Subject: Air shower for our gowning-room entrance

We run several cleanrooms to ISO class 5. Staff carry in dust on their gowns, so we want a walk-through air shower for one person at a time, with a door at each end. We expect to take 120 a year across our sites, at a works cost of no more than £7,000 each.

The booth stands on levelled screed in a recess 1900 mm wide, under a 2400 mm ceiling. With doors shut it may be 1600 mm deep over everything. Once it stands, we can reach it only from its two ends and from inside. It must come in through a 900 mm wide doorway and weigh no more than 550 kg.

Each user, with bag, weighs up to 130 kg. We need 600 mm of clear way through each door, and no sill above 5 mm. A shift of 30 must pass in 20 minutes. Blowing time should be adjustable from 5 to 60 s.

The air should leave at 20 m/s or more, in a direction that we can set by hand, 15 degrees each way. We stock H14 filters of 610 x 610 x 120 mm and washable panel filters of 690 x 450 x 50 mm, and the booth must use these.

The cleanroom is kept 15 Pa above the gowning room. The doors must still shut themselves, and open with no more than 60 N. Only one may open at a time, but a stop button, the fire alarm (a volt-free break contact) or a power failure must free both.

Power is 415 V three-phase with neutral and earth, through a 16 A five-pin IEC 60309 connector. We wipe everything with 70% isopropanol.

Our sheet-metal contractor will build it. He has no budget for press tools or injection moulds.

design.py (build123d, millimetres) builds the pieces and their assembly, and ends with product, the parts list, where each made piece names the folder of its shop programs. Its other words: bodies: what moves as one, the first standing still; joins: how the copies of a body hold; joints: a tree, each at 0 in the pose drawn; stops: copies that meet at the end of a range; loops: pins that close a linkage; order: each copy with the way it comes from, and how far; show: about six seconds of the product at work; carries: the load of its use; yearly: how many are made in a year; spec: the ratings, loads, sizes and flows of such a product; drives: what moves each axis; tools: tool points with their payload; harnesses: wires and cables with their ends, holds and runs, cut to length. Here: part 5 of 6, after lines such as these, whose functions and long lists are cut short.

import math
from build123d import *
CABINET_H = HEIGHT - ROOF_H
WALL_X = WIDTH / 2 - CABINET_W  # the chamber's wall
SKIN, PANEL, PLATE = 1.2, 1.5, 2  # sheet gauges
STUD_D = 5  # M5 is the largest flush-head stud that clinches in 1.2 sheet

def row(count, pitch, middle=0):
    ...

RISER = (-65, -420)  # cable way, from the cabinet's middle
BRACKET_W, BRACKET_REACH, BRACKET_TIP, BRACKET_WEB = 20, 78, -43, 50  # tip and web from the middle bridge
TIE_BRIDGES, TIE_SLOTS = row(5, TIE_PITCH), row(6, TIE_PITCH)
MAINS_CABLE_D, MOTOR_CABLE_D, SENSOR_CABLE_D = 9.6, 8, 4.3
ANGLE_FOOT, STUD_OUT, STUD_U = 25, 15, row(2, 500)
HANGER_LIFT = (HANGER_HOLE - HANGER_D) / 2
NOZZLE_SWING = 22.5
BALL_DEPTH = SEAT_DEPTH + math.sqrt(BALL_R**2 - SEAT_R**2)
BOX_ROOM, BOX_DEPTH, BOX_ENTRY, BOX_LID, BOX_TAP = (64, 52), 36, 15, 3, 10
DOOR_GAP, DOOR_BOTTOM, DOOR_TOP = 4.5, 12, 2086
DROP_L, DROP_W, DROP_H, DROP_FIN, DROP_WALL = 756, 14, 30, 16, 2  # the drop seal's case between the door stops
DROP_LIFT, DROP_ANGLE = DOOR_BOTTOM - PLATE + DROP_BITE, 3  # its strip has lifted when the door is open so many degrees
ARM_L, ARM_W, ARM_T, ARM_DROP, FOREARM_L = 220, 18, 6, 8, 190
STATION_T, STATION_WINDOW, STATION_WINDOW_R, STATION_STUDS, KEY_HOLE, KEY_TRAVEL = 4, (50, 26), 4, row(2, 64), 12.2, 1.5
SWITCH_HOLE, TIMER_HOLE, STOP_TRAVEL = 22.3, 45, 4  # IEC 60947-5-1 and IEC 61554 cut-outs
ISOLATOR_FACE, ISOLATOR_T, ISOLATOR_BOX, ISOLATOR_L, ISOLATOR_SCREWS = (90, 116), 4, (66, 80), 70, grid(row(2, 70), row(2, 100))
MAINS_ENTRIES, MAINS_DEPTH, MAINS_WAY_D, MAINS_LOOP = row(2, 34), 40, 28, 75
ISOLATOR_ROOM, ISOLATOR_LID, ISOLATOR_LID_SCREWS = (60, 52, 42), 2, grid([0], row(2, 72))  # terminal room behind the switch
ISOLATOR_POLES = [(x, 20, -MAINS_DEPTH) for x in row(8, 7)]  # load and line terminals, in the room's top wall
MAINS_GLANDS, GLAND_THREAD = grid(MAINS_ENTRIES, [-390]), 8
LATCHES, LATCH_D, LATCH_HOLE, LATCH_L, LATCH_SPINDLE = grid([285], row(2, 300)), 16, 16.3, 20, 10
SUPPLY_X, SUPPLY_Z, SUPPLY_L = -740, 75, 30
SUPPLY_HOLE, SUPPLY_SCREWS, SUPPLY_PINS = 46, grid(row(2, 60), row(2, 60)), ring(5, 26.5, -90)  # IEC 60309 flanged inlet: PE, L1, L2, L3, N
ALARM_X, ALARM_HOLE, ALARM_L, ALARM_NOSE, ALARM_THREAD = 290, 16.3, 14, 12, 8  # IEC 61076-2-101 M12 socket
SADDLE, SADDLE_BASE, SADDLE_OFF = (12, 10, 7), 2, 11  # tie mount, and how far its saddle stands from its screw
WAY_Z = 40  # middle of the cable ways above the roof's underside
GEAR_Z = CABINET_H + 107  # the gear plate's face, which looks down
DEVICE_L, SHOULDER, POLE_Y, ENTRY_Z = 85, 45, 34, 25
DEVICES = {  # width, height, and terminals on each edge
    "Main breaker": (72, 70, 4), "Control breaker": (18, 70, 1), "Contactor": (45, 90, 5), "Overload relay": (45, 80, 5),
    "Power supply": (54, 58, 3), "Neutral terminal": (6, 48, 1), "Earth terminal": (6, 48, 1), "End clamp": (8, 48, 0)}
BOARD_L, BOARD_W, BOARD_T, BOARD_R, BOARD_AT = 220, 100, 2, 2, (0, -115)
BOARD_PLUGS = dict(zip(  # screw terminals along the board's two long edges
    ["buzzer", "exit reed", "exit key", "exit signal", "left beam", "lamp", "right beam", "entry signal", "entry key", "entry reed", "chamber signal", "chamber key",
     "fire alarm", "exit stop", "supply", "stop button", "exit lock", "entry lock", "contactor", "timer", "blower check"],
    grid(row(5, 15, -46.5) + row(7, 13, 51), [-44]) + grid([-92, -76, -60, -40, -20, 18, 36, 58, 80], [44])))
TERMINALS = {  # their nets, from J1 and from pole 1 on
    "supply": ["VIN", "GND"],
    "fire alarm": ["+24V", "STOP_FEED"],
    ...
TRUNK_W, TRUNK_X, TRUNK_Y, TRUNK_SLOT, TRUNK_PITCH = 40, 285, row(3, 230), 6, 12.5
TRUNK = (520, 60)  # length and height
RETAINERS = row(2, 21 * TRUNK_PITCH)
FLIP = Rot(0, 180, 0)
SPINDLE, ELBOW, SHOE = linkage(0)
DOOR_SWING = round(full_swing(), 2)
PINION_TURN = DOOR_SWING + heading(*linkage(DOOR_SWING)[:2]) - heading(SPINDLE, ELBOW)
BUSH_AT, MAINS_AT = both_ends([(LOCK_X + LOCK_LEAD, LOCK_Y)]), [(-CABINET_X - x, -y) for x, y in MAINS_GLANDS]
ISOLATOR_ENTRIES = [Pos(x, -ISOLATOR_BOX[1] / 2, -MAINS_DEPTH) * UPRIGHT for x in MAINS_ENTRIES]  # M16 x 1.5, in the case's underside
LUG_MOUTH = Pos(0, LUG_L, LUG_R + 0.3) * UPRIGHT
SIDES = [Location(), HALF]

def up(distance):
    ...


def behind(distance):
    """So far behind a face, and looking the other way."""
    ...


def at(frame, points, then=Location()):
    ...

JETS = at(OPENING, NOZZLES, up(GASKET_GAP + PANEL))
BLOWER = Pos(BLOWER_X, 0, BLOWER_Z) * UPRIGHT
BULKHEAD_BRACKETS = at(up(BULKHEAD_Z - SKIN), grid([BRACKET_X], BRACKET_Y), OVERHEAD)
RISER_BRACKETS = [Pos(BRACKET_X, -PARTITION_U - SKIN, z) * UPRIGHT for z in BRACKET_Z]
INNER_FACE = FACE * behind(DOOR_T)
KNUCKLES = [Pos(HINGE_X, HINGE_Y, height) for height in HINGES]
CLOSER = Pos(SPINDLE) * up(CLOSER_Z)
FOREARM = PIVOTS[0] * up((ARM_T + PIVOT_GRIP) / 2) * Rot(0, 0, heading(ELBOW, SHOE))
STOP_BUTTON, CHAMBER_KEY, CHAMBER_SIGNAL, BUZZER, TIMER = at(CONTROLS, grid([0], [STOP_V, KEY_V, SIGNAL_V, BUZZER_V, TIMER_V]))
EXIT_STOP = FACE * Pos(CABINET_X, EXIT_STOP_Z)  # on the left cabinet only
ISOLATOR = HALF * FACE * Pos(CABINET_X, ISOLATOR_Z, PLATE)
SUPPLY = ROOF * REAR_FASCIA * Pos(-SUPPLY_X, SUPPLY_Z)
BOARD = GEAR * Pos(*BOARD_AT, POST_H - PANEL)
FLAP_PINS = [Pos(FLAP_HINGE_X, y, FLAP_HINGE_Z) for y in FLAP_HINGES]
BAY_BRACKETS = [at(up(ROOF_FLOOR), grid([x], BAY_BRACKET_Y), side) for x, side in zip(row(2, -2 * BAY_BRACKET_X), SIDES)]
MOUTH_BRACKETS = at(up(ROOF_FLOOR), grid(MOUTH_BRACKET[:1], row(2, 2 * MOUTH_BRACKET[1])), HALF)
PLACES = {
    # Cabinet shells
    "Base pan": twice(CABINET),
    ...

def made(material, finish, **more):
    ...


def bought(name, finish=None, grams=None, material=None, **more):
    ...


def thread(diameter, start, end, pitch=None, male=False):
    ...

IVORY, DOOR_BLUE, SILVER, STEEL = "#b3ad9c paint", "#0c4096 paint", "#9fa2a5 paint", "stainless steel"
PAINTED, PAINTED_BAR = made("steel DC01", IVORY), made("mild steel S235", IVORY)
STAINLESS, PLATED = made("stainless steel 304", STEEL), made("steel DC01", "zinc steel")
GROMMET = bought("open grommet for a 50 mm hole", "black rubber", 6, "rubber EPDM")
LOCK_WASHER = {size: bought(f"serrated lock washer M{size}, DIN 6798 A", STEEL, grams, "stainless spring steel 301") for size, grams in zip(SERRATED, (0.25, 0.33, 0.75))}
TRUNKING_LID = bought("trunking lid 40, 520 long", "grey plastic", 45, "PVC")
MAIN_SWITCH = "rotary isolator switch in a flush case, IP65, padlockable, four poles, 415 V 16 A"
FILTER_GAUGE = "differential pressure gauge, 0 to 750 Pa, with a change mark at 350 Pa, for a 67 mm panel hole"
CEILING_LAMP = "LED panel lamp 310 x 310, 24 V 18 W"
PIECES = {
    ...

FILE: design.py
    "Timer": bought("digital timer 48 x 48, 2 to 99 s, 24 V 2 W", "black plastic", 110),
    "Timer clip": bought("panel clip for a 45 x 45 cut-out", "black plastic", 8, "PA6"),
    "Filter gauge": bought(FILTER_GAUGE, "light grey plastic", 160, "PA6-GF30"),
    "Gauge window": bought(FILTER_GAUGE, "clear", 8, "PC"),
    "Gauge clip": bought("panel clip for a 67 mm hole", "black plastic", 14, "PA6"),
    "Pressure tap": bought("bulkhead hose nipple M8, for 4 mm hose", "brass", 9, "brass C360", threads=[thread(8, (0, 0, 0), (0, 0, -10), male=True)]),
    "Tap nut": bought("ISO4035 M8", STEEL),
    # Electrics
    "Power inlet": bought("mains power inlet IEC 60309, five pins, 415 V 16 A", "red plastic", 130, "PA6"),
    "Inlet nut": bought("CLINCH M5"),
    "Inlet screw": bought("ISO7380 M5x12", STEEL),
    "Fire alarm socket": bought("M12 panel socket, A-coded, 24 V, with M16 x 1.5 shank", "chrome", 20,
                                threads=[thread(16, (0, 0, 0), (0, 0, -ALARM_L), 1.5, True), thread(12, (0, 0, ALARM_NOSE), (0, 0, ALARM_NOSE - ALARM_THREAD - 2), 1)]),
    "Fire alarm nut": bought("ISO4035 M16x1.5"),
    "Fire alarm plug": bought("M12 plug with screw terminals, A-coded", "black plastic", 22, threads=[thread(12, (0, 0, 0), (0, 0, -ALARM_THREAD), 1, True)]),
    "Isolator plate": STAINLESS,
    "Isolator plate nut": bought("CLINCH M5"),
    "Isolator plate screw": bought("ISO7380 M5x10", STEEL),
    "Isolator body": bought(MAIN_SWITCH, "yellow plastic", 260,
                            threads=[thread(16, tuple(entry.position), tuple((entry * up(-GLAND_THREAD)).position), 1.5) for entry in ISOLATOR_ENTRIES]
                            + [thread(3, *[(x, y, ISOLATOR_LID - ISOLATOR_L + deep) for deep in (0, BOX_TAP)], 0.5) for x, y in ISOLATOR_LID_SCREWS]),
    "Isolator lid": bought("terminal room lid 66 x 80", "yellow plastic", 12, "PC"),  # comes with the isolator, its screws too
    "Isolator lid screw": bought("ISO7380 M3x10", STEEL),
    "Isolator knob": bought(MAIN_SWITCH, "red plastic", 20),
    "Isolator gland": bought("GLAND M16"),
    "Isolator nut": bought("ISO10511 M4", STEEL),
    "Isolator screw": bought("ISO7380 M4x16", STEEL),
    "Mains gland": bought("GLAND M16"),
    "Mains gland nut": bought("ISO4035 M16x1.5"),
    "Lamp body": bought(CEILING_LAMP, "white paint", 750),
    "Lamp diffuser": bought(CEILING_LAMP, "white plastic", 200),
    "Lamp nut": bought("CLINCH M5"),
    "Lamp screw": bought("ISO7380 M5x10", STEEL),
    "Gear ledge": PAINTED,
    "Gear plate": made("galvanised steel DX51D", "zinc steel"),
    "Plate stud": bought("STUD M5x12"),
    "Plate nut": bought("ISO4032 M5"),
    "DIN rail": bought("top-hat rail 35 x 7.5, EN 60715, 460 long", "zinc steel", 165, "steel DC01"),
    "Rail nut": bought("CLINCH M4"),
    "Rail screw": bought("ISO7380 M4x8"),
    "Main breaker": bought("circuit breaker, four poles, C6, 415 V", "white plastic", 460, "PA6"),
    "Control breaker": bought("circuit breaker, one pole, C2, 240 V", "white plastic", 115, "PA6"),
    "Contactor": bought("contactor for any mounting position, three poles and a make contact, 9 A, coil 24 V 3 W", "dark grey plastic", 380, "PA6"),
    "Overload relay": bought("motor overload relay 1 to 1.6 A, 415 V", "grey plastic", 230, "PA6"),
    "Power supply": bought("rail power supply 240 V to 24 V, 2.5 A", "dark grey plastic", 190, "PC"),
    "Neutral terminal": bought("rail terminal 4 mm2", "blue plastic", 12, "PA6"),
    "Earth terminal": bought("rail earth terminal 4 mm2", "green plastic", 18, "PA6"),
    "End clamp": bought("snap-on end clamp for a 35 mm rail", "grey plastic", 10, "PA6"),
    "Controller board": made("FR4", "green plastic"),
    "Board post": bought("STANDOFF M3x10"),
    "Board screw": bought("ISO7380 M3x6"),
    "Cross trunking": bought("slotted trunking 40 x 60, 520 long", "grey plastic", 155, "PVC"),
    "Cross trunking lid": TRUNKING_LID,
    "Side trunking": bought("slotted trunking 40 x 60, 520 long, broken out for three branches", "grey plastic", 145, "PVC"),
    "Side trunking lid": TRUNKING_LID,
    "Trunking divider": bought("divider strip for trunking 60 high, 460 long", "grey plastic", 45, "PVC"),
    "Wire retainer": bought("wire retaining clip for trunking 40", "grey plastic", 1, "PVC"),
    "Tie mount": bought("screw-on cable tie mount for M4, ties to 4.8 wide", "white plastic", 1, "PA6"),
    "Tie stud": bought("STUD M4x8"),
    "Tie nut": bought("ISO4032 M4", STEEL),
    "Grommet": GROMMET,
    "Small grommet": bought("open grommet for a 12 mm hole", "black rubber", 1, "rubber EPDM"),
    "Lead sleeve": bought("PVC conduit 20 x 1.4, 30 long", "grey plastic", 3, "PVC"),
    "Large gland": bought("GLAND M16"),
    "Large gland nut": bought("ISO4035 M16x1.5"),
    "Small gland": bought("GLAND M12"),
    "Small gland nut": bought("ISO4035 M12x1.5"),
    "Earth stud": bought("STUD M5x16"),
    "Earth lug": bought("ring terminal M5", "zinc steel", 1.3, "copper"),
    "Earth washer": LOCK_WASHER[STUD_D],
    "Earth nut": bought("ISO4032 M5"),
}


# ---- Copies by name. Side 0 is the right cabinet and the entry door, side 1 the left cabinet and the exit door

CABINETS, DOORS = ["right", "left"], ["entry", "exit"]
WALLS = ["Switch wall-1", "Inner wall-1"]
ON_THE_LEFT = {"Top deck": ["Isolator deck-1"], "Latch panel": ["Exit panel-1"]}  # the same with more holes


def copies(piece, side=None):
    names = [f"{piece}-{k + 1}" for k in range(len(PLACES[piece]))] + ON_THE_LEFT.get(piece, [])
    half = len(names) // 2
    return names if side is None else names[side * half:(side + 1) * half]


def one(piece, side, k=0):
    return copies(piece, side)[k]


def brackets(side):
    """One side's cable brackets: under the bulkhead, in the riser, before the trunking's mouths and in the roof's bay."""
    names = iter(copies("Cable bracket", side))
    return [[next(names) for _ in places] for places in (BULKHEAD_BRACKETS, RISER_BRACKETS, MOUTH_BRACKETS, BAY_BRACKETS[side])]


def point(place, side=0):
    return [round(value, 3) for value in (SIDES[side] * place).position]


def way(x, y, z, side):
    return point(Pos(x, y, z), side)


# ---- Joins


def joined(kind, *pairs):
    """Each copy of the first piece to the copy of the second on its own side."""
    return [[name, copies(host)[k * len(copies(host)) // len(copies(piece))], kind] for piece, host in pairs for k, name in enumerate(copies(piece))]


def on_walls(kind, *pieces):
    return [[name, WALLS[side], kind] for piece in pieces for side in (0, 1) for name in copies(piece, side)]


JOINS = [
    # Cabinets: spot welds on the flanges, TIG stitches on the tubes and plates, projection-welded nuts. The end panels are welded
    # while both sides are open. The chamber wall goes on last: it is welded through its own openings, and stitched to the partition
    *joined("weld", ("Latch column", "Base pan"), ("Hinge column", "Base pan"), ("Blower rail", "Base pan"), ("Rail weld nut", "Blower rail"),
            ("Bulkhead", "Latch column"), ("Bulkhead", "Hinge column"), ("Top deck", "Latch column"), ("Top deck", "Hinge column"), ("Lifting plate", "Top deck"),
            ("Outlet duct", "Bulkhead"), ("Filter wall", "Bulkhead"), ("Filter wall", "Top deck"), ("Filter shelf", "Filter wall"), ("Filter guide", "Filter wall"),
            ("Filter head", "Filter wall"), ("Filter guide", "Filter shelf"), ("Filter guide", "Filter head"), ("Sole bar", "Base pan"),
            ("Partition", "Bulkhead"), ("Partition", "Filter wall"), ("Partition", "Top deck"), ("Latch panel", "Latch column"), ("Hinge panel", "Hinge column"),
            ("Latch panel", "Filter wall"), ("Hinge panel", "Filter wall"), ("Latch panel", "Side panel"), ("Hinge panel", "Side panel"),
            *[(panel, tray) for panel in ("Side panel", "Latch panel", "Hinge panel") for tray in ("Base pan", "Bulkhead", "Top deck")]),
    *on_walls("weld", "Latch column", "Hinge column", "Base pan", "Bulkhead", "Top deck", "Partition", "Prefilter tray", "Floor weld nut", "Door stop"),
    *[[rib, one("Filter wall" if k else "Side panel", side), "weld"] for side in (0, 1) for k, rib in enumerate(copies("Wall rib", side))],
    *[[nut, one("Filter shelf" if k < len(STUD_U) else "Filter head", side), "weld"] for side in (0, 1) for k, nut in enumerate(copies("Filter weld nut", side))],
    *[[bracket, host, "weld"] for side in (0, 1)
      for names, host in zip(brackets(side), (one("Bulkhead", side), one("Partition", side), "Roof pan-1", "Roof pan-1")) for bracket in names],
    *[[one("Outlet flange", side, k), one(host, side), "weld"] for side in (0, 1) for k, host in ((0, "Outlet duct"), (1, "Scroll wrap"), (1, "Scroll back"), (1, "Scroll front"))],

    # Blowers, doors and roof: TIG, or spot welds where sheets lap; studs by capacitor discharge
    *joined("weld", ("Scroll wrap", "Scroll back"), ("Scroll front", "Scroll wrap"), ("Panel rib", "Nozzle panel"), ("Nozzle stud", "Nozzle seat"), ("Side rib", "Side cover"),
            ("Hinge plate", "Hinge stile"), ("Hinge stile", "Outer skin"), ("Drop seal plate", "Inner skin"),
            ("Hinge plate", "Outer skin"), ("Closer plate", "Outer skin"), ("Armature plate", "Inner skin"), ("Pull foot", "Pull handle"),
            ("Station stud", "Station fascia"), ("Roof end", "Roof pan"), ("Roof beam", "Roof pan"), ("Lintel", "Roof pan"), ("Ceiling", "Roof pan"), ("Shoe plate", "Roof pan"),
            ("Gear ledge", "Roof beam"), ("Cover rib", "Roof cover")),
    # Tapped plates inside the tubes: plug welds
    *joined("weld", ("Column plate", "Hinge column"), ("Lock plate", "Lintel")),
    # The tubes' caps are pressed; the nuts, studs and posts are clinched, and a hinge pin is tapped in and held by its knurl
    *on_walls("press", "Wall nut"),
    *[[stud, host, "press"] for stud, host in zip(copies("Earth stud"), ["Partition-1", "Partition-2", "Roof cover-1", "Roof pan-1", "Service flap-1", "Gear plate-1", "Roof pan-1"])],
    *[[cap, one("Door stop", side, k % 2), "press"] for side in (0, 1) for k, cap in enumerate(copies("Jamb cap", side))],
    *joined("press", ("Hatch nut", "Partition"), ("Bell nut", "Scroll front"), ("Lip nut", "Roof pan"), ("End nut", "Roof end"), ("Lamp nut", "Service flap"),
            ("Flap nut", "Service flap"), ("Ceiling nut", "Ceiling"), ("Control plate nut", "Switch wall"), ("Side nut", "Side panel"), ("Lintel cap", "Lintel"),
            ("Plate stud", "Gear ledge"), ("Inlet nut", "Roof pan"), ("Rail nut", "Gear plate"), ("Board post", "Gear plate"), ("Hinge pin", "Frame leaf"),
            ("Isolator plate nut", "Exit panel"), ("Tie stud", "Service flap")),
    # The leaves are press-bonded with polyurethane round their glazing; seals and gaskets are self-adhesive
    *joined("glue", ("Door core", "Outer skin"), ("Door core", "Inner skin"), ("Lap adhesive", "Outer skin"), ("Lap adhesive", "Inner skin"),
            ("Window rail", "Outer skin"), ("Window stile", "Outer skin"), ("Side sealant", "Side panel"), ("Side sealant", "Side cover"), ("Flap sealant", "Service flap"),
            ("Window rail", "Inner skin"), ("Window stile", "Inner skin"), ("Rail gasket", "Pane"), ("Stile gasket", "Pane"), ("Door core", "Hinge stile"),
            ("Prefilter medium", "Prefilter frame"), ("Lamp diffuser", "Lamp body"), ("Jamb seal", "Door stop"), ("Head seal", "Lintel"), ("Panel gasket", "Nozzle panel"),
            ("Hatch gasket", "Hatch"), ("Prefilter gasket", "Prefilter tray"), ("Flap gasket", "Ceiling"), ("Door core", "Closer plate"), ("Door core", "Armature plate"),
            ("Floor sealant", "Floor"), ("Ceiling sealant", "Ceiling"), ("Base sealant", "Base pan"), ("Bulkhead sealant", "Bulkhead"), ("Tray sealant", "Prefilter tray"),
            *[(beads, wall) for beads in ("Clean side sealant", "Plenum sealant") for wall in ("Filter wall", "Bulkhead", "Top deck", "Hinge panel")]),
    *on_walls("glue", "Floor sealant", "Ceiling sealant"),
    *[[one(gasket, side, k), one(spacer, side, j), "glue"] for side in (0, 1)
      for gasket, spacer, seats in (("Rail gasket", "Window rail", (0, 1, 0, 1)), ("Stile gasket", "Window stile", (0, 1, 1, 0))) for k, j in enumerate(seats)],
    *[[one("Outlet collar", side), one("Outlet flange", side), "glue"] for side in (0, 1)],
    *joined("snap", *[(device, "DIN rail") for device in DEVICES]),
    *joined("snap", ("Door magnet", "Outer skin"), ("Reed switch", "Roof pan"), ("Gauge window", "Filter gauge"), ("Station socket", "Latch panel"),
            ("Cross trunking lid", "Cross trunking"), ("Side trunking lid", "Side trunking")),
    *joined("clamp", ("Timer clip", "Timer"), ("Gauge clip", "Filter gauge"), ("Station socket", "Station stud")),
    *[[clip, (copies("Cross trunking") + copies("Side trunking"))[k // len(RETAINERS)], "clamp"] for k, clip in enumerate(copies("Wire retainer"))],
    # The pre-filter stands in its tray, where the grille presses it on its gasket
    *joined("rests", ("Prefilter frame", "Prefilter tray")),
]

# ---- What moves

DOOR_PIECES = ["Outer skin", "Inner skin", "Lap adhesive", "Door core", "Hinge plate", "Closer plate", "Armature plate", "Window rail", "Window stile", "Rail gasket", "Stile gasket", "Pane",
               "Pull handle", "Pull foot", "Pull spacer", "Push plate", "Pull bolt", "Door leaf", "Door leaf screw", "Hinge stile", "Armature", "Armature pad", "Armature screw",
               "Door magnet", "Closer body", "Closer screw", "Drop seal case", "Drop seal plate", "Drop seal screw"]
ARM_PIECES = ["Closer pinion", "Closer arm", "Arm washer", "Arm screw"]
FOREARM_PIECES = ["Forearm sleeve", "Forearm rod", "Forearm nut"]
WHEEL_PIECES = ["Motor shaft", "Blower wheel", "Shaft washer", "Shaft lock washer", "Shaft screw"]
FLAP_PIECES = ["Service flap", "Flap sealant", "Flap wing", "Flap nut", "Flap screw", "Latch body", "Latch nut", "Lamp body", "Lamp diffuser", "Lamp nut", "Lamp screw"]
FLAP_EARTHING = ["Earth stud-5", "Earth lug-5", "Earth washer-5", "Earth nut-5"]
FLAP_ANCHOR = ["Tie stud-1", "Tie mount-4", "Tie nut-1"]

BODIES = {"frame": [], "stop button": ["Stop button head-1"], "exit stop button": ["Stop button head-2"], "chamber key": ["Chamber key cap-1"], "isolator": ["Isolator knob-1"],
          "service flap": [name for piece in FLAP_PIECES for name in copies(piece)] + FLAP_EARTHING + FLAP_ANCHOR}
JOINTS, STOPS, LOOPS, DRIVES = [], [], [], []


def joint(name, kind, on, place, axis, side, **more):
    JOINTS.append({"name": name, "type": kind, "on": on, "moves": name, "at": point(place, side), "axis": way(*axis, side), **more})


for side, (cabinet, end) in enumerate(zip(CABINETS, DOORS)):
    door, arm, forearm, key, wheel = f"{end} door", f"{end} closer arm", f"{end} forearm", f"{end} key", f"{cabinet} blower"
    for body, pieces in ((door, DOOR_PIECES), (arm, ARM_PIECES), (forearm, FOREARM_PIECES), (key, ["Key cap"]), (wheel, WHEEL_PIECES)):
        BODIES[body] = [name for piece in pieces for name in copies(piece, side)]
    BODIES[arm] += [one("Pivot pin", side), one("Pivot clip", side)]

    joint(door, "hinge", "frame", KNUCKLES[1], (0, 0, -1), side, range=[0, DOOR_SWING])
    # Arm and forearm do not turn all round, but as far as the door takes them: 181 and 140 degrees
    joint(arm, "hinge", door, CLOSER, (0, 0, 1), side)
    joint(forearm, "hinge", arm, FOREARM, (0, 0, 1), side)
    LOOPS.append({"between": [forearm, "frame"], "at": point(FOREARM * Pos(FOREARM_L, 0), side), "axis": [0, 0, 1]})
    STOPS.append({"joint": door, "at": 0, "between": [one("Armature", side), one("Lock magnet", side)]})
    STOPS.append({"joint": arm, "at": round(PINION_TURN, 1), "between": [one("Closer pinion", side), one("Closer body", side)]})  # this ends the door's swing too

    BODIES[f"{end} drop seal"] = copies("Drop seal strip", side)
    joint(f"{end} drop seal", "slide", door, INNER_FACE * Pos(0, DOOR_BOTTOM, DROP_W / 2), (0, 0, 1), side, range=[0, DROP_LIFT])
    joint(key, "slide", "frame", PLACES["Key cap"][0], (0, 1, 0), side, range=[0, KEY_TRAVEL])
    joint(wheel, "hinge", "frame", BLOWER, (0, -1, 0), side)
    DRIVES.append({"joint": wheel, "by": [one("Motor case", side), one("Motor shaft", side)], "rated": 1.87, "peak": 4.1, "speed": 16800, "brake": False})

    for k, jet in enumerate(JETS):
        nozzle = f"{cabinet} nozzle {k + 1}"
        BODIES[nozzle] = [one("Nozzle ball", side, k)]
        joint(nozzle, "ball", "frame", jet * up(-BALL_DEPTH), (-1, 0, 0), side, range=[-NOZZLE_SWING, NOZZLE_SWING], holds_by=[one("Nozzle liner", side, k), one("Nozzle ball", side, k)])

joint("stop button", "slide", "frame", STOP_BUTTON, (1, 0, 0), 0, range=[0, STOP_TRAVEL], holds_by=["Stop button body-1", "Stop button head-1"])
joint("exit stop button", "slide", "frame", EXIT_STOP, (0, 1, 0), 1, range=[0, STOP_TRAVEL], holds_by=["Stop button body-2", "Stop button head-2"])
joint("chamber key", "slide", "frame", CHAMBER_KEY, (1, 0, 0), 0, range=[0, KEY_TRAVEL])
joint("isolator", "hinge", "frame", ISOLATOR, (0, 1, 0), 0, range=[0, 90], holds_by=["Isolator body-1", "Isolator knob-1"])

UNLATCHED = {f"flap latch {k + 1}": 90 for k in range(len(LATCHES))}
joint("service flap", "hinge", "frame", FLAP_PINS[1], (0, 1, 0), 0, range=[0, 90], after=UNLATCHED, holds_by=["Ceiling wing-2", "Flap wing-2"])
for latch, place, body, cam in zip(UNLATCHED, PLACES["Latch cam"], copies("Latch body"), copies("Latch cam")):
    BODIES[latch] = [cam]
    joint(latch, "hinge", "service flap", place, (0, 0, 1), 0, range=[0, 90], holds_by=[body, cam])


# ---- Order of assembly. Moves lead from a piece's place outward, as seen on side 0

UP, DOWN = (0, 0, 1), (0, 0, -1)
INWARD, OUTWARD = (-1, 0, 0), (1, 0, 0)
FRONT, BACK = (0, -1, 0), (0, 1, 0)


class Steps:
    """Writes the steps for one side, or for the whole booth."""

    def __init__(self, side=None, label=""):
        self.side, self.label = side, label

    def put(self, what, *moves):
        """what: a piece or a list of copies; moves: direction and distance, in turn."""
        step = {"put": copies(what, self.side) if isinstance(what, str) else what}
        legs = [(way(*direction, self.side or 0), distance) for direction, distance in zip(moves[::2], moves[1::2])]
        if len(legs) == 1:
            step.update({"from": legs[0][0], "travel": legs[0][1]})
        elif legs:
            step["path"] = [[value * distance for value in direction] for direction, distance in legs]
        return [step]

    def seal(self, *pieces):
        return [{"put": [name], "in_place": "poured"} for piece in pieces for name in copies(piece, self.side)]

    def group(self, name, steps, *moves):
        """Built aside, then brought in."""
        name = f"{self.label} {name}".strip()
        return [{"group": name, "steps": sum(steps, [])}] + self.put([f"@{name}"], *moves)


def shell_steps(side):
    steps = Steps(side, CABINETS[side])
    put, group = steps.put, steps.group
    ribs, nuts, (low, rising, *_) = copies("Wall rib", side), copies("Rail weld nut", side), brackets(side)
    control_nuts = [put(copies("Control plate nut"), OUTWARD, 10)]
    angles = [group(angle.lower(), [put(angle), put(copies("Filter weld nut", side)[k:k + 2], INWARD, 120)], INWARD, 110) for k, angle in ((0, "Filter shelf"), (2, "Filter head"))]
    return [
        put("Base pan"),
        put("Sole bar", UP, 50),
        *[group(f"rail {k + 1}", [put([rail]), put(nuts[2 * k:2 * k + 2], DOWN, 40)], UP, 50) for k, rail in enumerate(copies("Blower rail", side))],
        put("Latch column", INWARD, 60),
        group("hinge column", [put("Hinge column"), *[put([plate], UP, CABINET_H) for plate in copies("Column plate", side)]], INWARD, 60),
        group("bulkhead", [put("Bulkhead"), put("Outlet duct", DOWN, 40), put([one("Outlet flange", side)], DOWN, 20), put(low, DOWN, 200)], OUTWARD, 460),
        group("filter wall", [put("Filter wall"), put(ribs[1:], OUTWARD, 40), *angles, put("Filter guide", INWARD, 110)], OUTWARD, 320),
        group("partition", [put("Partition"), put("Hatch nut", FRONT, 30), put([copies("Earth stud")[side]], BACK, 30)], INWARD, 300),
        put(rising, FRONT, 170),
        group("top deck", [put("Top deck"), put("Lifting plate", DOWN, 30)], UP, 40),
        group("side", [put("Side panel"), put("Side nut", INWARD, 10), put(ribs[:1], INWARD, 20)], OUTWARD, 60),
        group("end", [put("Latch panel"), put(copies("Isolator plate nut"), BACK, 70)], FRONT, 70) if side else put("Latch panel", FRONT, 70),
        put("Hinge panel", BACK, 70),
        group("wall", [put([WALLS[side]]), put("Wall nut", OUTWARD, 10), put("Floor weld nut", OUTWARD, 10), put("Prefilter tray", OUTWARD, 20),
                       *(control_nuts if side == 0 else [])], INWARD, 70),
        put("Door stop", INWARD, 20),
    ]


def blower_steps(side):
    steps = Steps(side, CABINETS[side])
    put, group = steps.put, steps.group
    return [
        put("Motor stool"),
        put([one("Motor case", side), one("Motor shaft", side)], UP, 30),
        put("Motor gland", BACK, 20),
        put("Foot nut", UP, 12),
        put("Foot bolt", DOWN, 170),
        group("scroll", [put("Scroll back"), put("Scroll wrap", FRONT, 20), group("scroll front", [put("Scroll front"), put("Bell nut", BACK, 10)], FRONT, 20),
                         put([one("Outlet flange", side, 1)], UP, 20)], FRONT, 70),
        put("Scroll washer", FRONT, 140),
        put("Scroll screw", FRONT, 140),
        put("Blower wheel", FRONT, 130),
        put("Shaft washer", FRONT, 110),
        put("Shaft lock washer", FRONT, 110),
        put("Shaft screw", FRONT, 110),
        put("Inlet bell", FRONT, 50),
        put("Inlet guard", FRONT, 40),
        put("Bell washer", FRONT, 40),
        put("Bell screw", FRONT, 40),
    ]


def cabinet_steps(side):
    steps = Steps(side, CABINETS[side])
    put, group = steps.put, steps.group
    by_hatch = (BACK, 300, INWARD, 400)
    caps = copies("Jamb cap", side)
    if side == 0:
        plate = [put(["Control plate-1"]), put(["Stop button body-1", "Stop button head-1"], INWARD, 80), put(["Chamber key body-1", "Chamber key cap-1"], INWARD, 40),
                 put(["Chamber signal lamp-1", "Buzzer-1", "Timer-1"], INWARD, 100), put(["Switch nut-1", "Timer clip-1", *copies("Chamber key nut")], OUTWARD, 100)]
        switches = [group("controls", plate, INWARD, 100), put(copies("Control plate screw"), INWARD, 50)]
    else:
        plate = [put(["Isolator plate-1"]), put(["Isolator body-1", "Isolator knob-1"], FRONT, 100), put(copies("Isolator screw"), FRONT, 60),
                 put(copies("Isolator nut"), BACK, 100), put(copies("Isolator gland"), DOWN, 120), put(["Isolator lid-1"], BACK, 30), put(copies("Isolator lid screw"), BACK, 30)]
        switches = [put(["Stop button body-2", "Stop button head-2"], FRONT, 80), put(["Switch nut-2"], BACK, 80, DOWN, 60, INWARD, 140, *by_hatch),
                    put(copies("Mains gland"), UP, 30), put(copies("Mains gland nut"), DOWN, 400, FRONT, 200),
                    group("isolator", plate, FRONT, 130), put(copies("Isolator plate screw"), FRONT, 60)]
    return [
        group("shell", shell_steps(side)),
        steps.seal("Plenum sealant", "Clean side sealant", "Base sealant", "Bulkhead sealant", "Tray sealant"),
        put(caps[:2], DOWN, 30),
        put(caps[2:], UP, 60),
        put("Pressure tap", UP, 30),
        put("Tap nut", DOWN, 600, INWARD, 450),
        steps.seal("Side sealant"),
        group("side cover", [put("Side cover"), put("Side rib", INWARD, 20)], OUTWARD, 60),
        put("Side screw", OUTWARD, 30),
        put([one("Large gland", side), one("Small gland", side)], UP, 30, BACK, 35, UP, 200, INWARD, 55, *by_hatch),
        put([one("Large gland nut", side), one("Small gland nut", side)], DOWN, 300, *by_hatch),
        *[put([copies(piece)[side]], FRONT, 30, DOWN, 300, *by_hatch) for piece in ("Earth lug", "Earth washer", "Earth nut")],
        put("Beam sensor", INWARD, 80),
        put("Sensor nut", OUTWARD, 80, DOWN, 200, INWARD, 200),
        *switches,
        put("Station socket", FRONT, 20),
        put("Station bezel", FRONT, 20),
        group("station", [put("Station fascia"), put("Station stud", BACK, 20), put([one("Key body", side), one("Key cap", side)], FRONT, 40),
                          put("Signal lamp", FRONT, 40), put("Key nut", BACK, 40)], FRONT, 40),
        group("hatch", [put("Hatch"), put("Hatch gasket", FRONT, 10), put("Hatch spacer", FRONT, 10)], *by_hatch),
        put("Hatch screw", *by_hatch),
        put("Outlet collar", DOWN, 100, INWARD, 500),
        put("Rubber mount", UP, 150, INWARD, 400),
        group("blower", blower_steps(side), FRONT, 150, UP, 55, INWARD, 500),  # it slides under the collar on a slip sheet
        *[put(copies(piece, side)[k:k + 2], UP, 20, *aside, UP, 100, INWARD, 400) for piece in ("Mount washer", "Mount bolt") for k, aside in ((0, (FRONT, 200)), (2, (BACK, 80)))],
        *[put(piece, UP, 30, INWARD, 400) for piece in ("Terminal lid", "Lid screw")],
        put("Prefilter gasket", INWARD, 100),
        put([one("Prefilter frame", side), one("Prefilter medium", side)], INWARD, 100),
        put("Return grille", INWARD, 40),
        put("Grille screw", INWARD, 50),
        put([one("HEPA frame", side), one("HEPA filter medium", side), one("HEPA gasket", side)], INWARD, 340),
        *[put(piece, INWARD, 340) for piece in ("Filter stud", "Stud lock nut", "Filter clamp", "Clamp washer", "Clamp nut")],
        put("Panel hanger", INWARD, 50),
        group("nozzle panel", [put("Nozzle panel"), put("Panel rib", OUTWARD, 20), put("Panel grip", INWARD, 20), put("Grip screw", OUTWARD, 40),
                               *[group(f"seat {k + 1}", [put([seat]), put(copies("Nozzle stud", side)[3 * k:3 * k + 3], OUTWARD, 20)], INWARD, 50)
                                 for k, seat in enumerate(copies("Nozzle seat", side))],
                               *[put(piece, OUTWARD, 80) for piece in ("Nozzle ball", "Nozzle liner", "Nozzle cup", "Nozzle nut", "Panel gasket", "Panel spacer")]],
              UP, HANGER_LIFT, INWARD, 110),
        put("Panel screw", INWARD, 50),
    ]


def door_steps(side):
    steps = Steps(side, DOORS[side])
    put, group = steps.put, steps.group

    def glazing(k, first, second):
        rails, stiles = copies("Rail gasket", side)[2 * k:], copies("Stile gasket", side)[2 * k:]
        return [put([one("Pane", side, k)]), put(rails[:1], DOWN, 40), put(rails[1:2], UP, 40), put(stiles[:1], first, 40), put(stiles[1:2], second, 40)]

    return [
        put("Outer skin"),
        group("hinge stile", [put("Hinge stile"), put("Hinge plate", INWARD, 20)], BACK, 60),
        put("Closer plate", BACK, 60),
        group("outer pane", glazing(0, OUTWARD, INWARD), BACK, 60),
        *[put(piece, BACK, 60) for piece in ("Window rail", "Window stile", "Door core", "Pull spacer")],
        group("inner pane", glazing(1, INWARD, OUTWARD), BACK, 20),
        group("inner skin", [put("Inner skin"), put("Armature plate", FRONT, 20), put("Drop seal plate", FRONT, 20)], BACK, 30),
        steps.seal("Lap adhesive"),
        group("pull", [put("Pull handle"), put("Pull foot", BACK, 30)], FRONT, 20),
        *[put(piece, BACK, 80) for piece in ("Push plate", "Pull bolt", "Armature pad", "Armature", "Armature screw")],
        put("Door magnet", UP, 30),
        put([one("Drop seal case", side), one("Drop seal strip", side)], BACK, 40),
        put("Drop seal screw", BACK, 40),
        put("Door leaf", INWARD, 20),
        put("Door leaf screw", INWARD, 30),
        put([one("Closer body", side), one("Closer pinion", side)], FRONT, 80),
        put("Closer screw", FRONT, 80),
    ]


def hanging_steps(side):
    steps = Steps(side, DOORS[side])
    put, group = steps.put, steps.group
    pins, along = copies("Hinge pin", side), tuple((ELBOW - SHOE).normalized())
    leaf = group("leaf", door_steps(side), FRONT, 100)
    leaf[1]["turn"] = {"at": point(KNUCKLES[0], side), "axis": DOWN, "angle": 90}  # a door is hung open
    return [
        put("Frame leaf", OUTWARD, 20, FRONT, 60),
        put("Frame leaf screw", OUTWARD, 30, FRONT, 60),
        leaf,
        put(pins[:2] + pins[3:], UP, 110, FRONT, 80),
        put(pins[2:3], DOWN, 110, FRONT, 80),
        put("Closer shoe", FRONT, 80),
        put("Shoe screw", FRONT, 80),
        put("Closer arm", UP, 30, FRONT, 80),
        put("Arm washer", UP, 30, FRONT, 80),
        put("Arm screw", UP, 30, FRONT, 80),
        group("link", [put("Forearm rod"), put("Forearm nut", along, 50), put("Forearm sleeve", along, 50)], UP, 30, FRONT, 80),
        put("Pivot pin", UP, 30, FRONT, 80),
        put("Pivot clip", INWARD, 20),
    ]


def booth_steps():
    steps = Steps()
    put, group = steps.put, steps.group
    ends = [Steps(side, CABINETS[side]) for side in (0, 1)]
    roof = [
        put("Roof pan"),
        *[end.put("Shoe plate", BACK, 60, UP, 160) for end in ends],
        *[end.put("Roof beam", OUTWARD, 470) for end in ends],
        *[end.group("ledge", [end.put("Gear ledge"), end.put("Plate stud", DOWN, 20)], UP, 60) for end in ends],
        *[end.group("roof end", [end.put("Roof end"), end.put("End nut", DOWN, 20, INWARD, 40)], OUTWARD, 50) for end in ends],
        *[end.put("Lip nut", DOWN, 20, BACK, 40, UP, 60) for end in ends],
        *[put(names, UP, 170) for side in (0, 1) for names in brackets(side)[2:]],
        put(["Earth stud-4", "Earth stud-7"], DOWN, 30),
        put("Inlet nut", FRONT, 50, UP, 130),
        *[end.group("lintel", [end.put("Lintel"), end.put("Lock plate", OUTWARD, 270)], DOWN, 20) for end in ends],
        group("ceiling", [put("Ceiling"), put("Ceiling nut", UP, 40)], DOWN, 50),
        *[end.put([cap], outward, 500) for end in ends for cap, outward in zip(copies("Lintel cap", end.side), (OUTWARD, INWARD))],
        put("Flap gasket", DOWN, 20),
        *[end.put([one("Grommet", end.side)], UP, 170) for end in ends],
        *[end.put(copies("Grommet", end.side)[1:], INWARD, 30, UP, 170) for end in ends],
        put("Small grommet", UP, 170),
        put("Reed switch", DOWN, 60),
    ]
    gear = [
        put("Gear plate"),
        put("Rail nut", UP, 30),
        put("Board post", UP, 30),
        put(["Earth stud-6"], UP, 30),
        *[put(piece, DOWN, 110) for piece in ("DIN rail", "Cross trunking", "Side trunking", "Trunking divider", copies("Tie mount")[:-1], "Rail screw",
                                              "Controller board", "Board screw", *DEVICES)],
    ]
    flap = [
        put("Service flap"),
        put("Lamp nut", UP, 40),
        put("Flap nut", OUTWARD, 20, UP, 40),
        put([FLAP_EARTHING[0], FLAP_ANCHOR[0]], DOWN, 30),
        steps.seal("Flap sealant"),
        *[put([name], UP, 40) for name in FLAP_EARTHING[1:] + FLAP_ANCHOR[1:]],
        *[put(list(wings), INWARD, 30) for wings in zip(copies("Flap wing"), copies("Ceiling wing"))],
        put("Flap screw", INWARD, 40),
        put("Latch body", DOWN, 30),
        *[put(piece, UP, 50) for piece in ("Latch nut", "Latch cam")],
        put(["Lamp body-1", "Lamp diffuser-1"], DOWN, 40),
        put("Lamp screw", DOWN, 30),
    ]
    cover = [put("Roof cover"), put("Cover rib", DOWN, 20), put(["Earth stud-3"], UP, 30), *[put([name], DOWN, 40) for name in ("Earth lug-3", "Earth washer-3", "Earth nut-3")]]
    return sum([
        group("right cabinet", cabinet_steps(0)),
        put("Floor", INWARD, 60),
        group("left cabinet", cabinet_steps(1), INWARD, 60),
        *[end.put(piece, INWARD, 60, UP, 2100) for piece in ("Floor washer", "Floor bolt") for end in ends],
        group("roof", roof, UP, 60),
        put("Roof washer", UP, 170),
        put("Roof bolt", UP, 180),
        steps.seal("Floor sealant", "Ceiling sealant"),
        *[put([f"{piece}-{number}" for number in (4, 7)], UP, 170) for piece in ("Earth lug", "Earth washer", "Earth nut")],
        group("switchgear", gear, UP, 170),
        put("Plate nut", UP, 170),
        *[put([one("Filter gauge", side), one("Gauge window", side)], BACK, 80) for side in (0, 1)],
        put("Gauge clip", FRONT, 80, UP, 130),
        put("Power inlet", BACK, 50),
        put("Inlet screw", BACK, 60),
        put("Fire alarm socket", BACK, 40),
        put("Fire alarm nut", FRONT, 40, UP, 130),
        put("Fire alarm plug", BACK, 40),
        *[end.put(piece, DOWN, 120, FRONT, 120) for piece in ("Lead sleeve", "Lock magnet", "Lock screw") for end in ends],
        *[put(piece, DOWN, 200, FRONT, 900) for piece in (["Earth lug-6"], ["Earth washer-6"], ["Earth nut-6"], "Wire retainer", "Cross trunking lid", "Side trunking lid")],
        group("flap", flap, INWARD, 20, DOWN, 100, FRONT, 900),
        put("Ceiling screw", DOWN, 100, FRONT, 900),
        *[end.put([one("Jamb seal", end.side), one("Jamb seal", 1 - end.side, 1)], FRONT, 70) for end in ends],
        *[end.put("Head seal", FRONT, 70) for end in ends],
        *hanging_steps(0),
        *hanging_steps(1),
        group("cover", cover, UP, 40),
        put("Cover screw", UP, 20),
    ], [])


# ---- Wiring and hoses
# Supply: 415 V, three phases, neutral and earth, 2.9 A at most, from inlet X1 through isolator Q1 to the C6 breaker Q2, in 2.5 mm2 for the building's 16 A fuse.
# The cable ahead of the isolator stays in the roof's left bay and the left riser, so nothing behind the service flap is live when it is off. All gear there is finger-safe.
# Motors M1 and M2, 1.3 A each: Q2, contactor K1, overload relay F1 or F2, and a cable 4G1.5 down each riser to the studs in the terminal box.
# Controls: first phase, C2 breaker Q3, neutral terminal XN, power supply G1 (24 V, 2.5 A, its minus earthed), controller board.
# Board inputs: three keys, two reed switches, the beam's receiver, the timer's contact, and the contactor's make contact, which proves that the blowers are on.
# Board outputs: two locks (0.25 A each), lamp (0.75 A), three signal lamps, the buzzer, the beam's emitter, the timer,
# and the contactor's coil (0.13 A) through the break contacts of both overload relays.
# The stop buttons in the chamber and on the clean side, and the building's fire alarm at its socket in the rear fascia, each break the 24 V feed of the coil and the locks.
# Each cabinet has one 24 V loom of 0.5 mm2, with latching plug pairs to its beam, its station, the control plate and the roof; no two pairs of a loom are of one size.
# Locks, reed switches, lamp and alarm socket have sheathed leads. Mains enters the gear bay by the beams' front grommets, the looms by the rear ones.
# Earth: one unbroken wire from the inlet to its own terminal PE2. The rail joins that to the terminals of the roof, both cabinets, both motors and the power supply.
# Cover and flap have earth straps that are long enough to open them.
# Air: a hose from before each HEPA filter to its gauge's HIGH nipple, and from after it to LOW; the filter is changed at 350 Pa.

PHASES = {"L1": "brown", "L2": "black", "L3": "grey"}
MAINS, EARTH, MINUS, POLE_COLOURS = PHASES | {"N": "blue"}, "green-yellow", "dark blue", ("red", "white", "violet", "pink")
MOTOR_AMPS, CONTROL_AMPS, SIGNAL_AMPS = 1.3, 0.3, 0.02
MAINS_AMPS = {"L1": 2.9, "L2": 2.6, "L3": 2.6, "N": CONTROL_AMPS}
AMPS = {"supply": 1.7, "fire alarm": 0.63, "exit stop": 0.5, "stop button": 0.5, "exit lock": 0.25, "entry lock": 0.25, "contactor": 0.13, "timer": 0.1, "lamp": 0.75}
SUPPLY_MM2, POWER_MM2, CONTROL_MM2, LOOM_MM2, LEAD_MM2 = 2.5, 1.5, 0.75, 0.5, 0.34
WIRE_D, EARTH_D, TWIN_D, HOSE_D, BRAID = 1.7, 3.7, 5, 6, 1
STANDS_OUT = {"ferrule": 5, "ring": 11, "spade": 12, "Micro-Fit": 8}  # from an end's place to where its wires are free
MAINS_BEND, LOOM_BEND, CABLE_BEND, WIRE_BEND = 40, 30, 20, TRUNK_PITCH
SERVICE_LOOP, MOTOR_LOOP, LAMP_LOOP, STRAP_LOOP, COVER_LOOP = 110, 90, 125, 135, 230  # depths of the slack loops
REAR_DUCT, MIDDLE_DUCT, FRONT_DUCT = DUCTS = [-y for y in TRUNK_Y]
MAINS_LANE, SIGNAL_LANE = MIDDLE_DUCT - 8, MIDDLE_DUCT + 6  # to either side of the divider
SUPPLY_LANE, LOOM_LANE, LAMP_LANE = FRONT_DUCT + 6, REAR_DUCT - 6, REAR_DUCT + 10
TRUNKINGS = copies("Cross trunking") + copies("Side trunking")
DEPTHS = {"right": 14, "left": 24, "mains": 22, "lock": 31, "lamp": 31, "links": 37, "reed": 38, "alarm": 45, "control": 52}  # of the layers in the trunking
LEVEL = {name: GEAR_Z - depth for name, depth in DEPTHS.items()}
WAY_LEVEL = CABINET_H + WAY_Z
BEFORE_TURN, STRIP_BACK = 55, 40  # a sheath ends so far before a turn of the trunking, or before its first terminal
HARNESSES = []


def place_of(copy):
    piece, number = copy.rsplit("-", 1)
    return PLACES[piece][int(number) - 1]


def listed(vector):
    return [round(value, 2) for value in vector]


def facing(spot, out, across=UP):
    """A place whose z is the way the wires leave, and whose x is their row."""
    return Location(Plane(spot, x_dir=across, z_dir=out))


def bundle(*diameters):
    return 1.2 * math.hypot(*diameters)


def led(corners, bend):
    """Points along straight legs whose corners are rounded, and the length of that way."""
    spots, length = [], sum((end - start).length for start, end in zip(corners, corners[1:]))
    for k in range(1, len(corners) - 1):
        before, after = corners[k] - corners[k - 1], corners[k + 1] - corners[k]
        half = math.radians(before.get_angle(after)) / 2
        if half > 0.01:
            setback = min(bend * math.tan(half), before.length / (1 + (k > 1)), after.length / (1 + (k < len(corners) - 2)))
            radius, before, after = setback / math.tan(half), before.normalized(), after.normalized()
            spots += [corners[k] - before * setback, corners[k] + (after - before).normalized() * radius * (1 / math.cos(half) - 1), corners[k] + after * setback]
            length -= 2 * (setback - radius * half)
    kept = [corners[0]]
    for spot in spots:
        if min((spot - kept[-1]).length, (spot - corners[-1]).length) > 5:
            kept.append(spot)
    return [listed(spot) for spot in kept[1:]], length


def trunking_round(corners):
    """The trunking in which most of a way lies, if there is one."""
    spots = [start + (end - start).normalized() * mm for start, end in zip(corners, corners[1:]) for mm in range(0, int((end - start).length), 5)]
    inside = [name for x, y, z in spots for name, (along, across) in zip(TRUNKINGS, [*[(x, y - lane) for lane in DUCTS], (y, x - TRUNK_X), (y, x + TRUNK_X)])
              if abs(along) < TRUNK[0] / 2 and abs(across) < TRUNK_W / 2 and z > GEAR_Z - TRUNK[1]]
    return {"in": name for name in TRUNKINGS if inside.count(name) > len(spots) / 2}


class Harness:
    """Ends, holds, and the runs between them. Each method that makes an end or hold gives its name."""

    def __init__(self, name, after):
        self.name, self.spots, self.ends, self.holds, self.runs, self.wires, self.cables, self.later = name, {}, {}, {}, [], [], [], {}
        HARNESSES.append({"name": name, "after": after, "ends": self.ends, "holds": self.holds, "runs": self.runs, "wires": self.wires, "cables": self.cables})

    def then(self, copy):
        """What follows is connected or tied once this copy is in."""
        self.later = {"after": copy} if copy else {}

    def end(self, name, by, place, **more):
        plane = Plane(place)
        self.ends[name] = {"by": by, "at": listed(plane.origin), "out": listed(plane.z_dir), "row": listed(plane.x_dir), **self.later, **more}
        self.spots[name] = plane.origin + plane.z_dir * STANDS_OUT.get(by.split()[0], 0) * ("drawn" not in more)
        return name

    def plug(self, name, count, place, mate, **more):
        """Half of an inline pair; the other half has the same name in its own harness."""
        return self.end(name, f"Micro-Fit 2x{math.ceil(count / 2)}", place, mates=f"{mate}.{name}", **more)

    def lug(self, name, number):
        """The ring lug on an earth stud."""
        lug = f"Earth lug-{number}"
        return self.end(name, "ring M5", place_of(lug) * LUG_MOUTH * FLIP * Rot(0, 0, 90), on=f"Earth stud-{number}", drawn=lug)

    def terminal(self, name):
        """A ferrule in a device on the rail."""
        copy, edge, pole = RAIL_TERMINALS[name]
        width, _, poles = DEVICES[copy.rsplit("-", 1)[0]]
        return self.end(name, "ferrule", place_of(copy) * Pos(row(poles, width / poles)[pole], edge * DEVICE_L / 2, ENTRY_Z) * Rot(-90 * edge, 0, 0), on=copy)

    def block(self, name):
        """Ferrules in one of the board's terminal blocks."""
        x, y = BOARD_PLUGS[name]
        self.ends[name] = {"board": "Controller board-1", "ref": f"J{list(TERMINALS).index(name) + 1}", **self.later}
        self.spots[name] = (BOARD * Pos(x, y + math.copysign(9, y), BOARD_T + 4)).position
        return name

    def strip(self, name, spot, along):
        self.ends[name], self.spots[name] = {"by": "strip", "at": listed(spot), "along": listed(along), **self.later}, Vector(spot)
        return name

    def hold(self, name, spot, along, **more):
        name = f"{name} {len(self.holds) + 1}"
        self.holds[name], self.spots[name] = {"at": listed(spot), "along": listed(along), **self.later, **more}, Vector(spot)
        return name

    def tie(self, bracket, bridge, diameter, under=False):
        """A cable tie round one bridge of a bracket; under: between the bracket and its wall."""
        place = place_of(bracket) * Pos(TIE_BRIDGES[bridge], 0, BRACKET_REACH - PANEL - diameter / 2 - 0.2 if under else BRACKET_REACH + diameter / 2 + 0.2)
        return self.hold("tie", place.position, Plane(place).y_dir, tie=bracket)

    def saddle(self, mount, diameter):
        """A cable tie through a tie mount."""
        place = place_of(mount) * Pos(0, SADDLE_OFF, SADDLE[2] + diameter / 2 + 0.2)
        return self.hold("tie", place.position, Plane(place).y_dir, tie=mount)

    def gland(self, copy):
        plane = Plane(place_of(copy) * up(15))
        return self.hold("gland", plane.origin, plane.z_dir, by=copy)

    def near(self, name, x=0, y=0, z=0):
        return self.spots[name] + Vector(x, y, z)

    def run(self, first, *onward, bend=WIRE_BEND, **more):
        """Ends and holds in turn, with the corners between them; the free lengths are worked out."""
        via, corners = [first], [self.spots[first]]
        for item in onward:
            corners.append(self.spots[item] if isinstance(item, str) else Vector(item))
            if isinstance(item, str):
                spots, length = led(corners, bend)
                more |= trunking_round(corners)
                via, corners = via + [math.ceil(round(2 * length, 1)) / 2, *spots, item], corners[-1:]
        self.runs.append({"via": via, **more})

    def wire(self, net, start, end, size, colour, amps=0):
        self.wires.append([net, *[name if "." in name else f"{name}.1" for name in (start, end)], f"{size} mm2 {colour}", amps])

    def cable(self, kind, diameter, start, end, cores):
        """cores: net, colour and amps, pin to pin."""
        self.cables.append({"kind": kind, "d": diameter, "from": start, "to": end, "cores": [[net, str(k), str(k), *rest] for k, (net, *rest) in enumerate(cores, 1)]})

    def comb(self, lane, level, drops, feed=(), **of_feed):
        """A bundle along a cross trunking, with a branch through a slot to each terminal.
        drops: each terminal, and the way along x that its wires take in the trunking. feed: the run that brings the bundle."""
        middle = min(DUCTS, key=lambda y: abs(y - lane))
        slots, forks = row(39, TRUNK_PITCH), {}
        for name, toward in drops.items():
            x, y, z = self.spots[name]
            slot, outward = min(slots, key=lambda free: abs(free - x)), math.copysign(1, y - middle)
            slots.remove(slot)
            forks.setdefault(slot + toward * TRUNK_PITCH, []).append([(slot, lane, level), (slot, middle + 28 * outward, level), (x, y - 8 * outward, z), name])
        places = sorted(forks, reverse=sum(drops.values()) > 0)
        run = list(feed) or forks[places[0]].pop()[::-1]
        last = forks[places[-1]].pop()
        for x in [x for x in places if forks[x]]:
            fork = self.hold("fork", (x, lane, level), OUTWARD)
            self.run(*run, fork, dressed=True, **of_feed)
            for branch in forks[x]:
                self.run(fork, *branch, dressed=True)
            run, of_feed = [fork], {}
        self.run(*run, *last, dressed=True)


def poles(*blocks):
    """The wires of some of the board's terminal blocks: net, end and pin, colour and amps."""
    return [(net, f"{block}.{k + 1}", MINUS if net == "GND" else POLE_COLOURS[k], AMPS.get(block, SIGNAL_AMPS))
            for block in blocks for k, net in enumerate(TERMINALS[block])]


def to_board(harness, block, kind, diameter, run, lane, colours=POLE_COLOURS):
    """A sheathed cable is stripped at the last corner of its run, inside a trunking. Its cores go on to their lane, and take ferrules."""
    *run, before, (x, y, level) = run
    strip = harness.strip("strip", (x, y, level), (Vector(x, y, level) - before).normalized())
    cores, size = [(net, colour, amps) for (net, _, _, amps), colour in zip(poles(block), colours)], kind.split()[0].split("x")[1]
    harness.run(*run, before, strip, bend=CABLE_BEND, dressed=True)
    harness.comb(lane, level, {harness.block(block): math.copysign(1, x)}, [strip] if y == lane else [strip, (x, lane, level)])
    harness.cable(kind, diameter, next(iter(harness.ends)), strip, cores)
    for k, (net, *rest) in enumerate(cores, 1):
        harness.wire(net, f"{strip}.{k}", f"{block}.{k}", size, *rest)


NEAR, FAR = -1, 1  # a device's edge toward the board, and away from it
RAIL_TERMINALS = {f"{tag}:{mark}": (copy, edge, pole) for tag, copy, *edges in [  # the marks along each edge, from the left
    ("Q2", "Main breaker-1", "2 4 6 8", "1 3 5 7"), ("Q3", "Control breaker-1", "1", "2"), ("XN", "Neutral terminal-1", "1", "2"),
    ("K1", "Contactor-1", "A1 A2 1 3 5", "13 14 2 4 6"), ("F1", "Overload relay-1", "95 96 2 4 6", "97 98 1 3 5"), ("F2", "Overload relay-2", "95 96 2 4 6", "97 98 1 3 5"),
    ("G1", "Power supply-1", "V+ 0V V-", "PE N L"), *[(f"PE{k}", copy, "1", "2") for k, copy in enumerate(copies("Earth terminal"), 1)],
] for edge, marks in zip((NEAR, FAR), edges) for pole, mark in enumerate(marks.split())}
ON_BENCH, GEAR_IN = "End clamp-1", "Plate nut-1"  # the gear plate is complete; it hangs in the roof


def links(name, lane, level, wires):
    """Single wires between terminals on one cross trunking."""
    harness, drops = Harness(name, ON_BENCH), {}
    for net, start, end, *rest in wires:
        harness.wire(net, start, end, *rest)
        left, right = sorted((harness.terminal(pin) if ":" in pin else harness.block(pin.split(".")[0]) for pin in (start, end)), key=lambda end: harness.spots[end].X)
        drops |= {left: 1, right: -1}
    harness.comb(lane, level, dict(sorted(drops.items(), key=lambda drop: harness.spots[drop[0]].X)))

def wire_switchgear():
    """The gear plate is wired on the bench. Only the contactor's clamps, which are made for two wires, take two."""
    phases = [(net, 2 * k + 1, 2 * k + 2, colour) for k, (net, colour) in enumerate(PHASES.items())]
    links("Breaker links", MAINS_LANE, LEVEL["links"], [
        *[(f"{net}_FUSED", f"Q2:{load}", f"K1:{line}", POWER_MM2, colour, MAINS_AMPS[net]) for net, line, load, colour in phases],
        ("L1_FUSED", "K1:1", "Q3:1", POWER_MM2, MAINS["L1"], CONTROL_AMPS), ("N_FUSED", "Q2:8", "XN:1", POWER_MM2, MAINS["N"], CONTROL_AMPS)])
    links("Starter links", FRONT_DUCT, LEVEL["links"], [
        *[(f"{net}_RUN", f"K1:{load}", f"{relay}:{line}", POWER_MM2, colour, MOTOR_AMPS) for relay in ("F1", "F2") for net, line, load, colour in phases],
        ("L1_CONTROL", "Q3:2", "G1:L", POWER_MM2, MAINS["L1"], CONTROL_AMPS), ("N_FUSED", "XN:2", "G1:N", POWER_MM2, MAINS["N"], CONTROL_AMPS)])
    links("Power supply earth link", FRONT_DUCT, LEVEL["control"], [("PE", "PE6:2", "G1:PE", POWER_MM2, EARTH)])
    links("0 V earth link", MAINS_LANE, LEVEL["links"], [("PE", "PE5:1", "G1:0V", POWER_MM2, EARTH)])
    coil = [("COIL_FEED", "contactor.1", "F2:95"), ("TRIP_LINK", "F2:96", "F1:95"), ("COIL_PLUS", "F1:96", "K1:A1"), ("COIL", "K1:A2", "contactor.2")]
    links("Control links", MIDDLE_DUCT, LEVEL["control"], [
        ("VIN", "G1:V+", "supply.1", CONTROL_MM2, "red", AMPS["supply"]), ("GND", "G1:V-", "supply.2", CONTROL_MM2, MINUS, AMPS["supply"]),
        *[(*link, CONTROL_MM2, "violet", AMPS["contactor"]) for link in coil]])
    check, level = Harness("Blower check", ON_BENCH), LEVEL["control"]
    sleeve = check.hold("sleeve", (TRUNK_X, -BEFORE_TURN, level), BACK)  # this 24 V pair is sleeved where it lies among mains wires
    check.comb(MIDDLE_DUCT, level, {check.block("blower check"): 1}, [sleeve, (TRUNK_X, MIDDLE_DUCT, level)])
    check.comb(FRONT_DUCT, level, {check.terminal(name): 1 for name in ("K1:14", "K1:13")}, [sleeve, (TRUNK_X, FRONT_DUCT, level)], cover="grey sleeve")
    for (net, pole, colour, amps), name in zip(poles("blower check"), ("K1:13", "K1:14")):
        check.wire(net, pole, name, CONTROL_MM2, colour, amps)


def through_isolator(harness, k, cores):
    """From the isolator's case in a loop, on which it comes out with its plate, to a gland in the top deck."""
    case, deck = (f"{piece} gland-{k + 1}" for piece in ("Isolator", "Mains"))
    end, gland = harness.strip("case", (place_of(case) * up(-GLAND_THREAD - 3)).position, UP), harness.gland(case)
    for pole, (net, *rest) in enumerate(cores):
        terminal = harness.end(f"Q1:{2 * pole + 2 - k}", "ferrule", ISOLATOR * facing(ISOLATOR_POLES[4 * k + pole], FRONT), on="Isolator body-1")
        harness.run(end, harness.near(end, z=10), harness.near(terminal, z=-10), terminal, bend=CABLE_BEND)
        harness.wire(net, f"{end}.{pole + 1}", terminal, SUPPLY_MM2, *rest)
    harness.cable("4x2.5 cable", MAINS_CABLE_D, end, "strip", cores)
    harness.then("Isolator plate screw-1")
    top = harness.gland(deck)
    low = harness.near(gland, z=-MAINS_LOOP)
    harness.run(end, gland, low, (*MAINS_AT[k], low.Z), top, bend=MAINS_BEND)
    return top


def wire_supply():
    """Inlet to isolator, and isolator to main breaker with the inlet's earth wire tied along it."""
    entries = dict(zip(["PE", *MAINS], at(SUPPLY, SUPPLY_PINS, behind(SUPPLY_L))))
    cores = [(net, colour, MAINS_AMPS[net]) for net, colour in MAINS.items()]
    line = Harness("Inlet cable", "Isolator gland-1")
    gland, (x, y), z = through_isolator(line, 1, [(f"{net}_IN", *rest) for net, *rest in cores]), MAINS_AT[1], CABINET_H + SUPPLY_Z
    line.then("Inlet screw-1")
    strip = line.strip("strip", (x - MAINS_BEND - 10, y, z), OUTWARD)
    line.run(gland, (x, y, z), strip, bend=MAINS_BEND)
    for k, (net, colour) in enumerate(MAINS.items(), 1):
        pin = line.end(f"X1:{net}", "ferrule", entries[net], on="Power inlet-1")
        line.run(strip, line.near(pin, y=y - line.spots[pin].Y), pin, bend=CABLE_BEND)
        line.wire(f"{net}_IN", f"{strip}.{k}", pin, SUPPLY_MM2, colour, MAINS_AMPS[net])

    load, size, level = Harness("Supply cable", "Isolator gland-1"), bundle(MAINS_CABLE_D, EARTH_D), LEVEL["mains"]
    gland, (x, y), (_, _, mouths, bay) = through_isolator(load, 0, cores), MAINS_AT[0], brackets(1)
    load.then("Inlet screw-1")
    earth = load.end("X1:PE", "ferrule", entries["PE"], on="Power inlet-1")
    ties, mouth = [load.tie(bracket, 4, size) for bracket in reversed(bay)], load.tie(mouths[1], 3, size)
    fork, lane, hole = load.hold("fork", load.near(ties[0], y=70), BACK), SUPPLY_LANE, RISER[1] - 9
    strip = load.strip("strip", (20, lane, level), OUTWARD)
    load.run(gland, (x, y, level), fork, bend=MAINS_BEND)
    load.run(earth, load.near(earth, y=-130, z=-20), load.near(fork, x=-10, y=40), fork, bend=CABLE_BEND)
    load.run(fork, *ties, (x, hole, level), *through_beam(hole, load.spots[mouth]), mouth, bend=MAINS_BEND, cover="ties")
    load.run(mouth, (load.spots[mouth].X, lane, level), strip, bend=MAINS_BEND, dressed=True)
    for k, (net, colour) in enumerate(MAINS.items(), 1):
        load.wire(net, f"{strip}.{k}", f"Q2:{2 * k - 1}", SUPPLY_MM2, colour, MAINS_AMPS[net])
    load.wire("PE", earth, "PE2:2", SUPPLY_MM2, EARTH)
    load.comb(lane, level, {load.terminal(name): -1 for name in ("Q2:1", "Q2:3", "Q2:5", "Q2:7", "PE2:2")}, [strip])


def through_beam(y, tie):
    """Corners through a roof beam's grommet, and up to the bracket before the trunking's mouth."""
    return [*[(math.copysign(WALL_X + x, tie.X), y, WAY_LEVEL) for x in (30, -10)], (tie.X, y, tie.Z)]
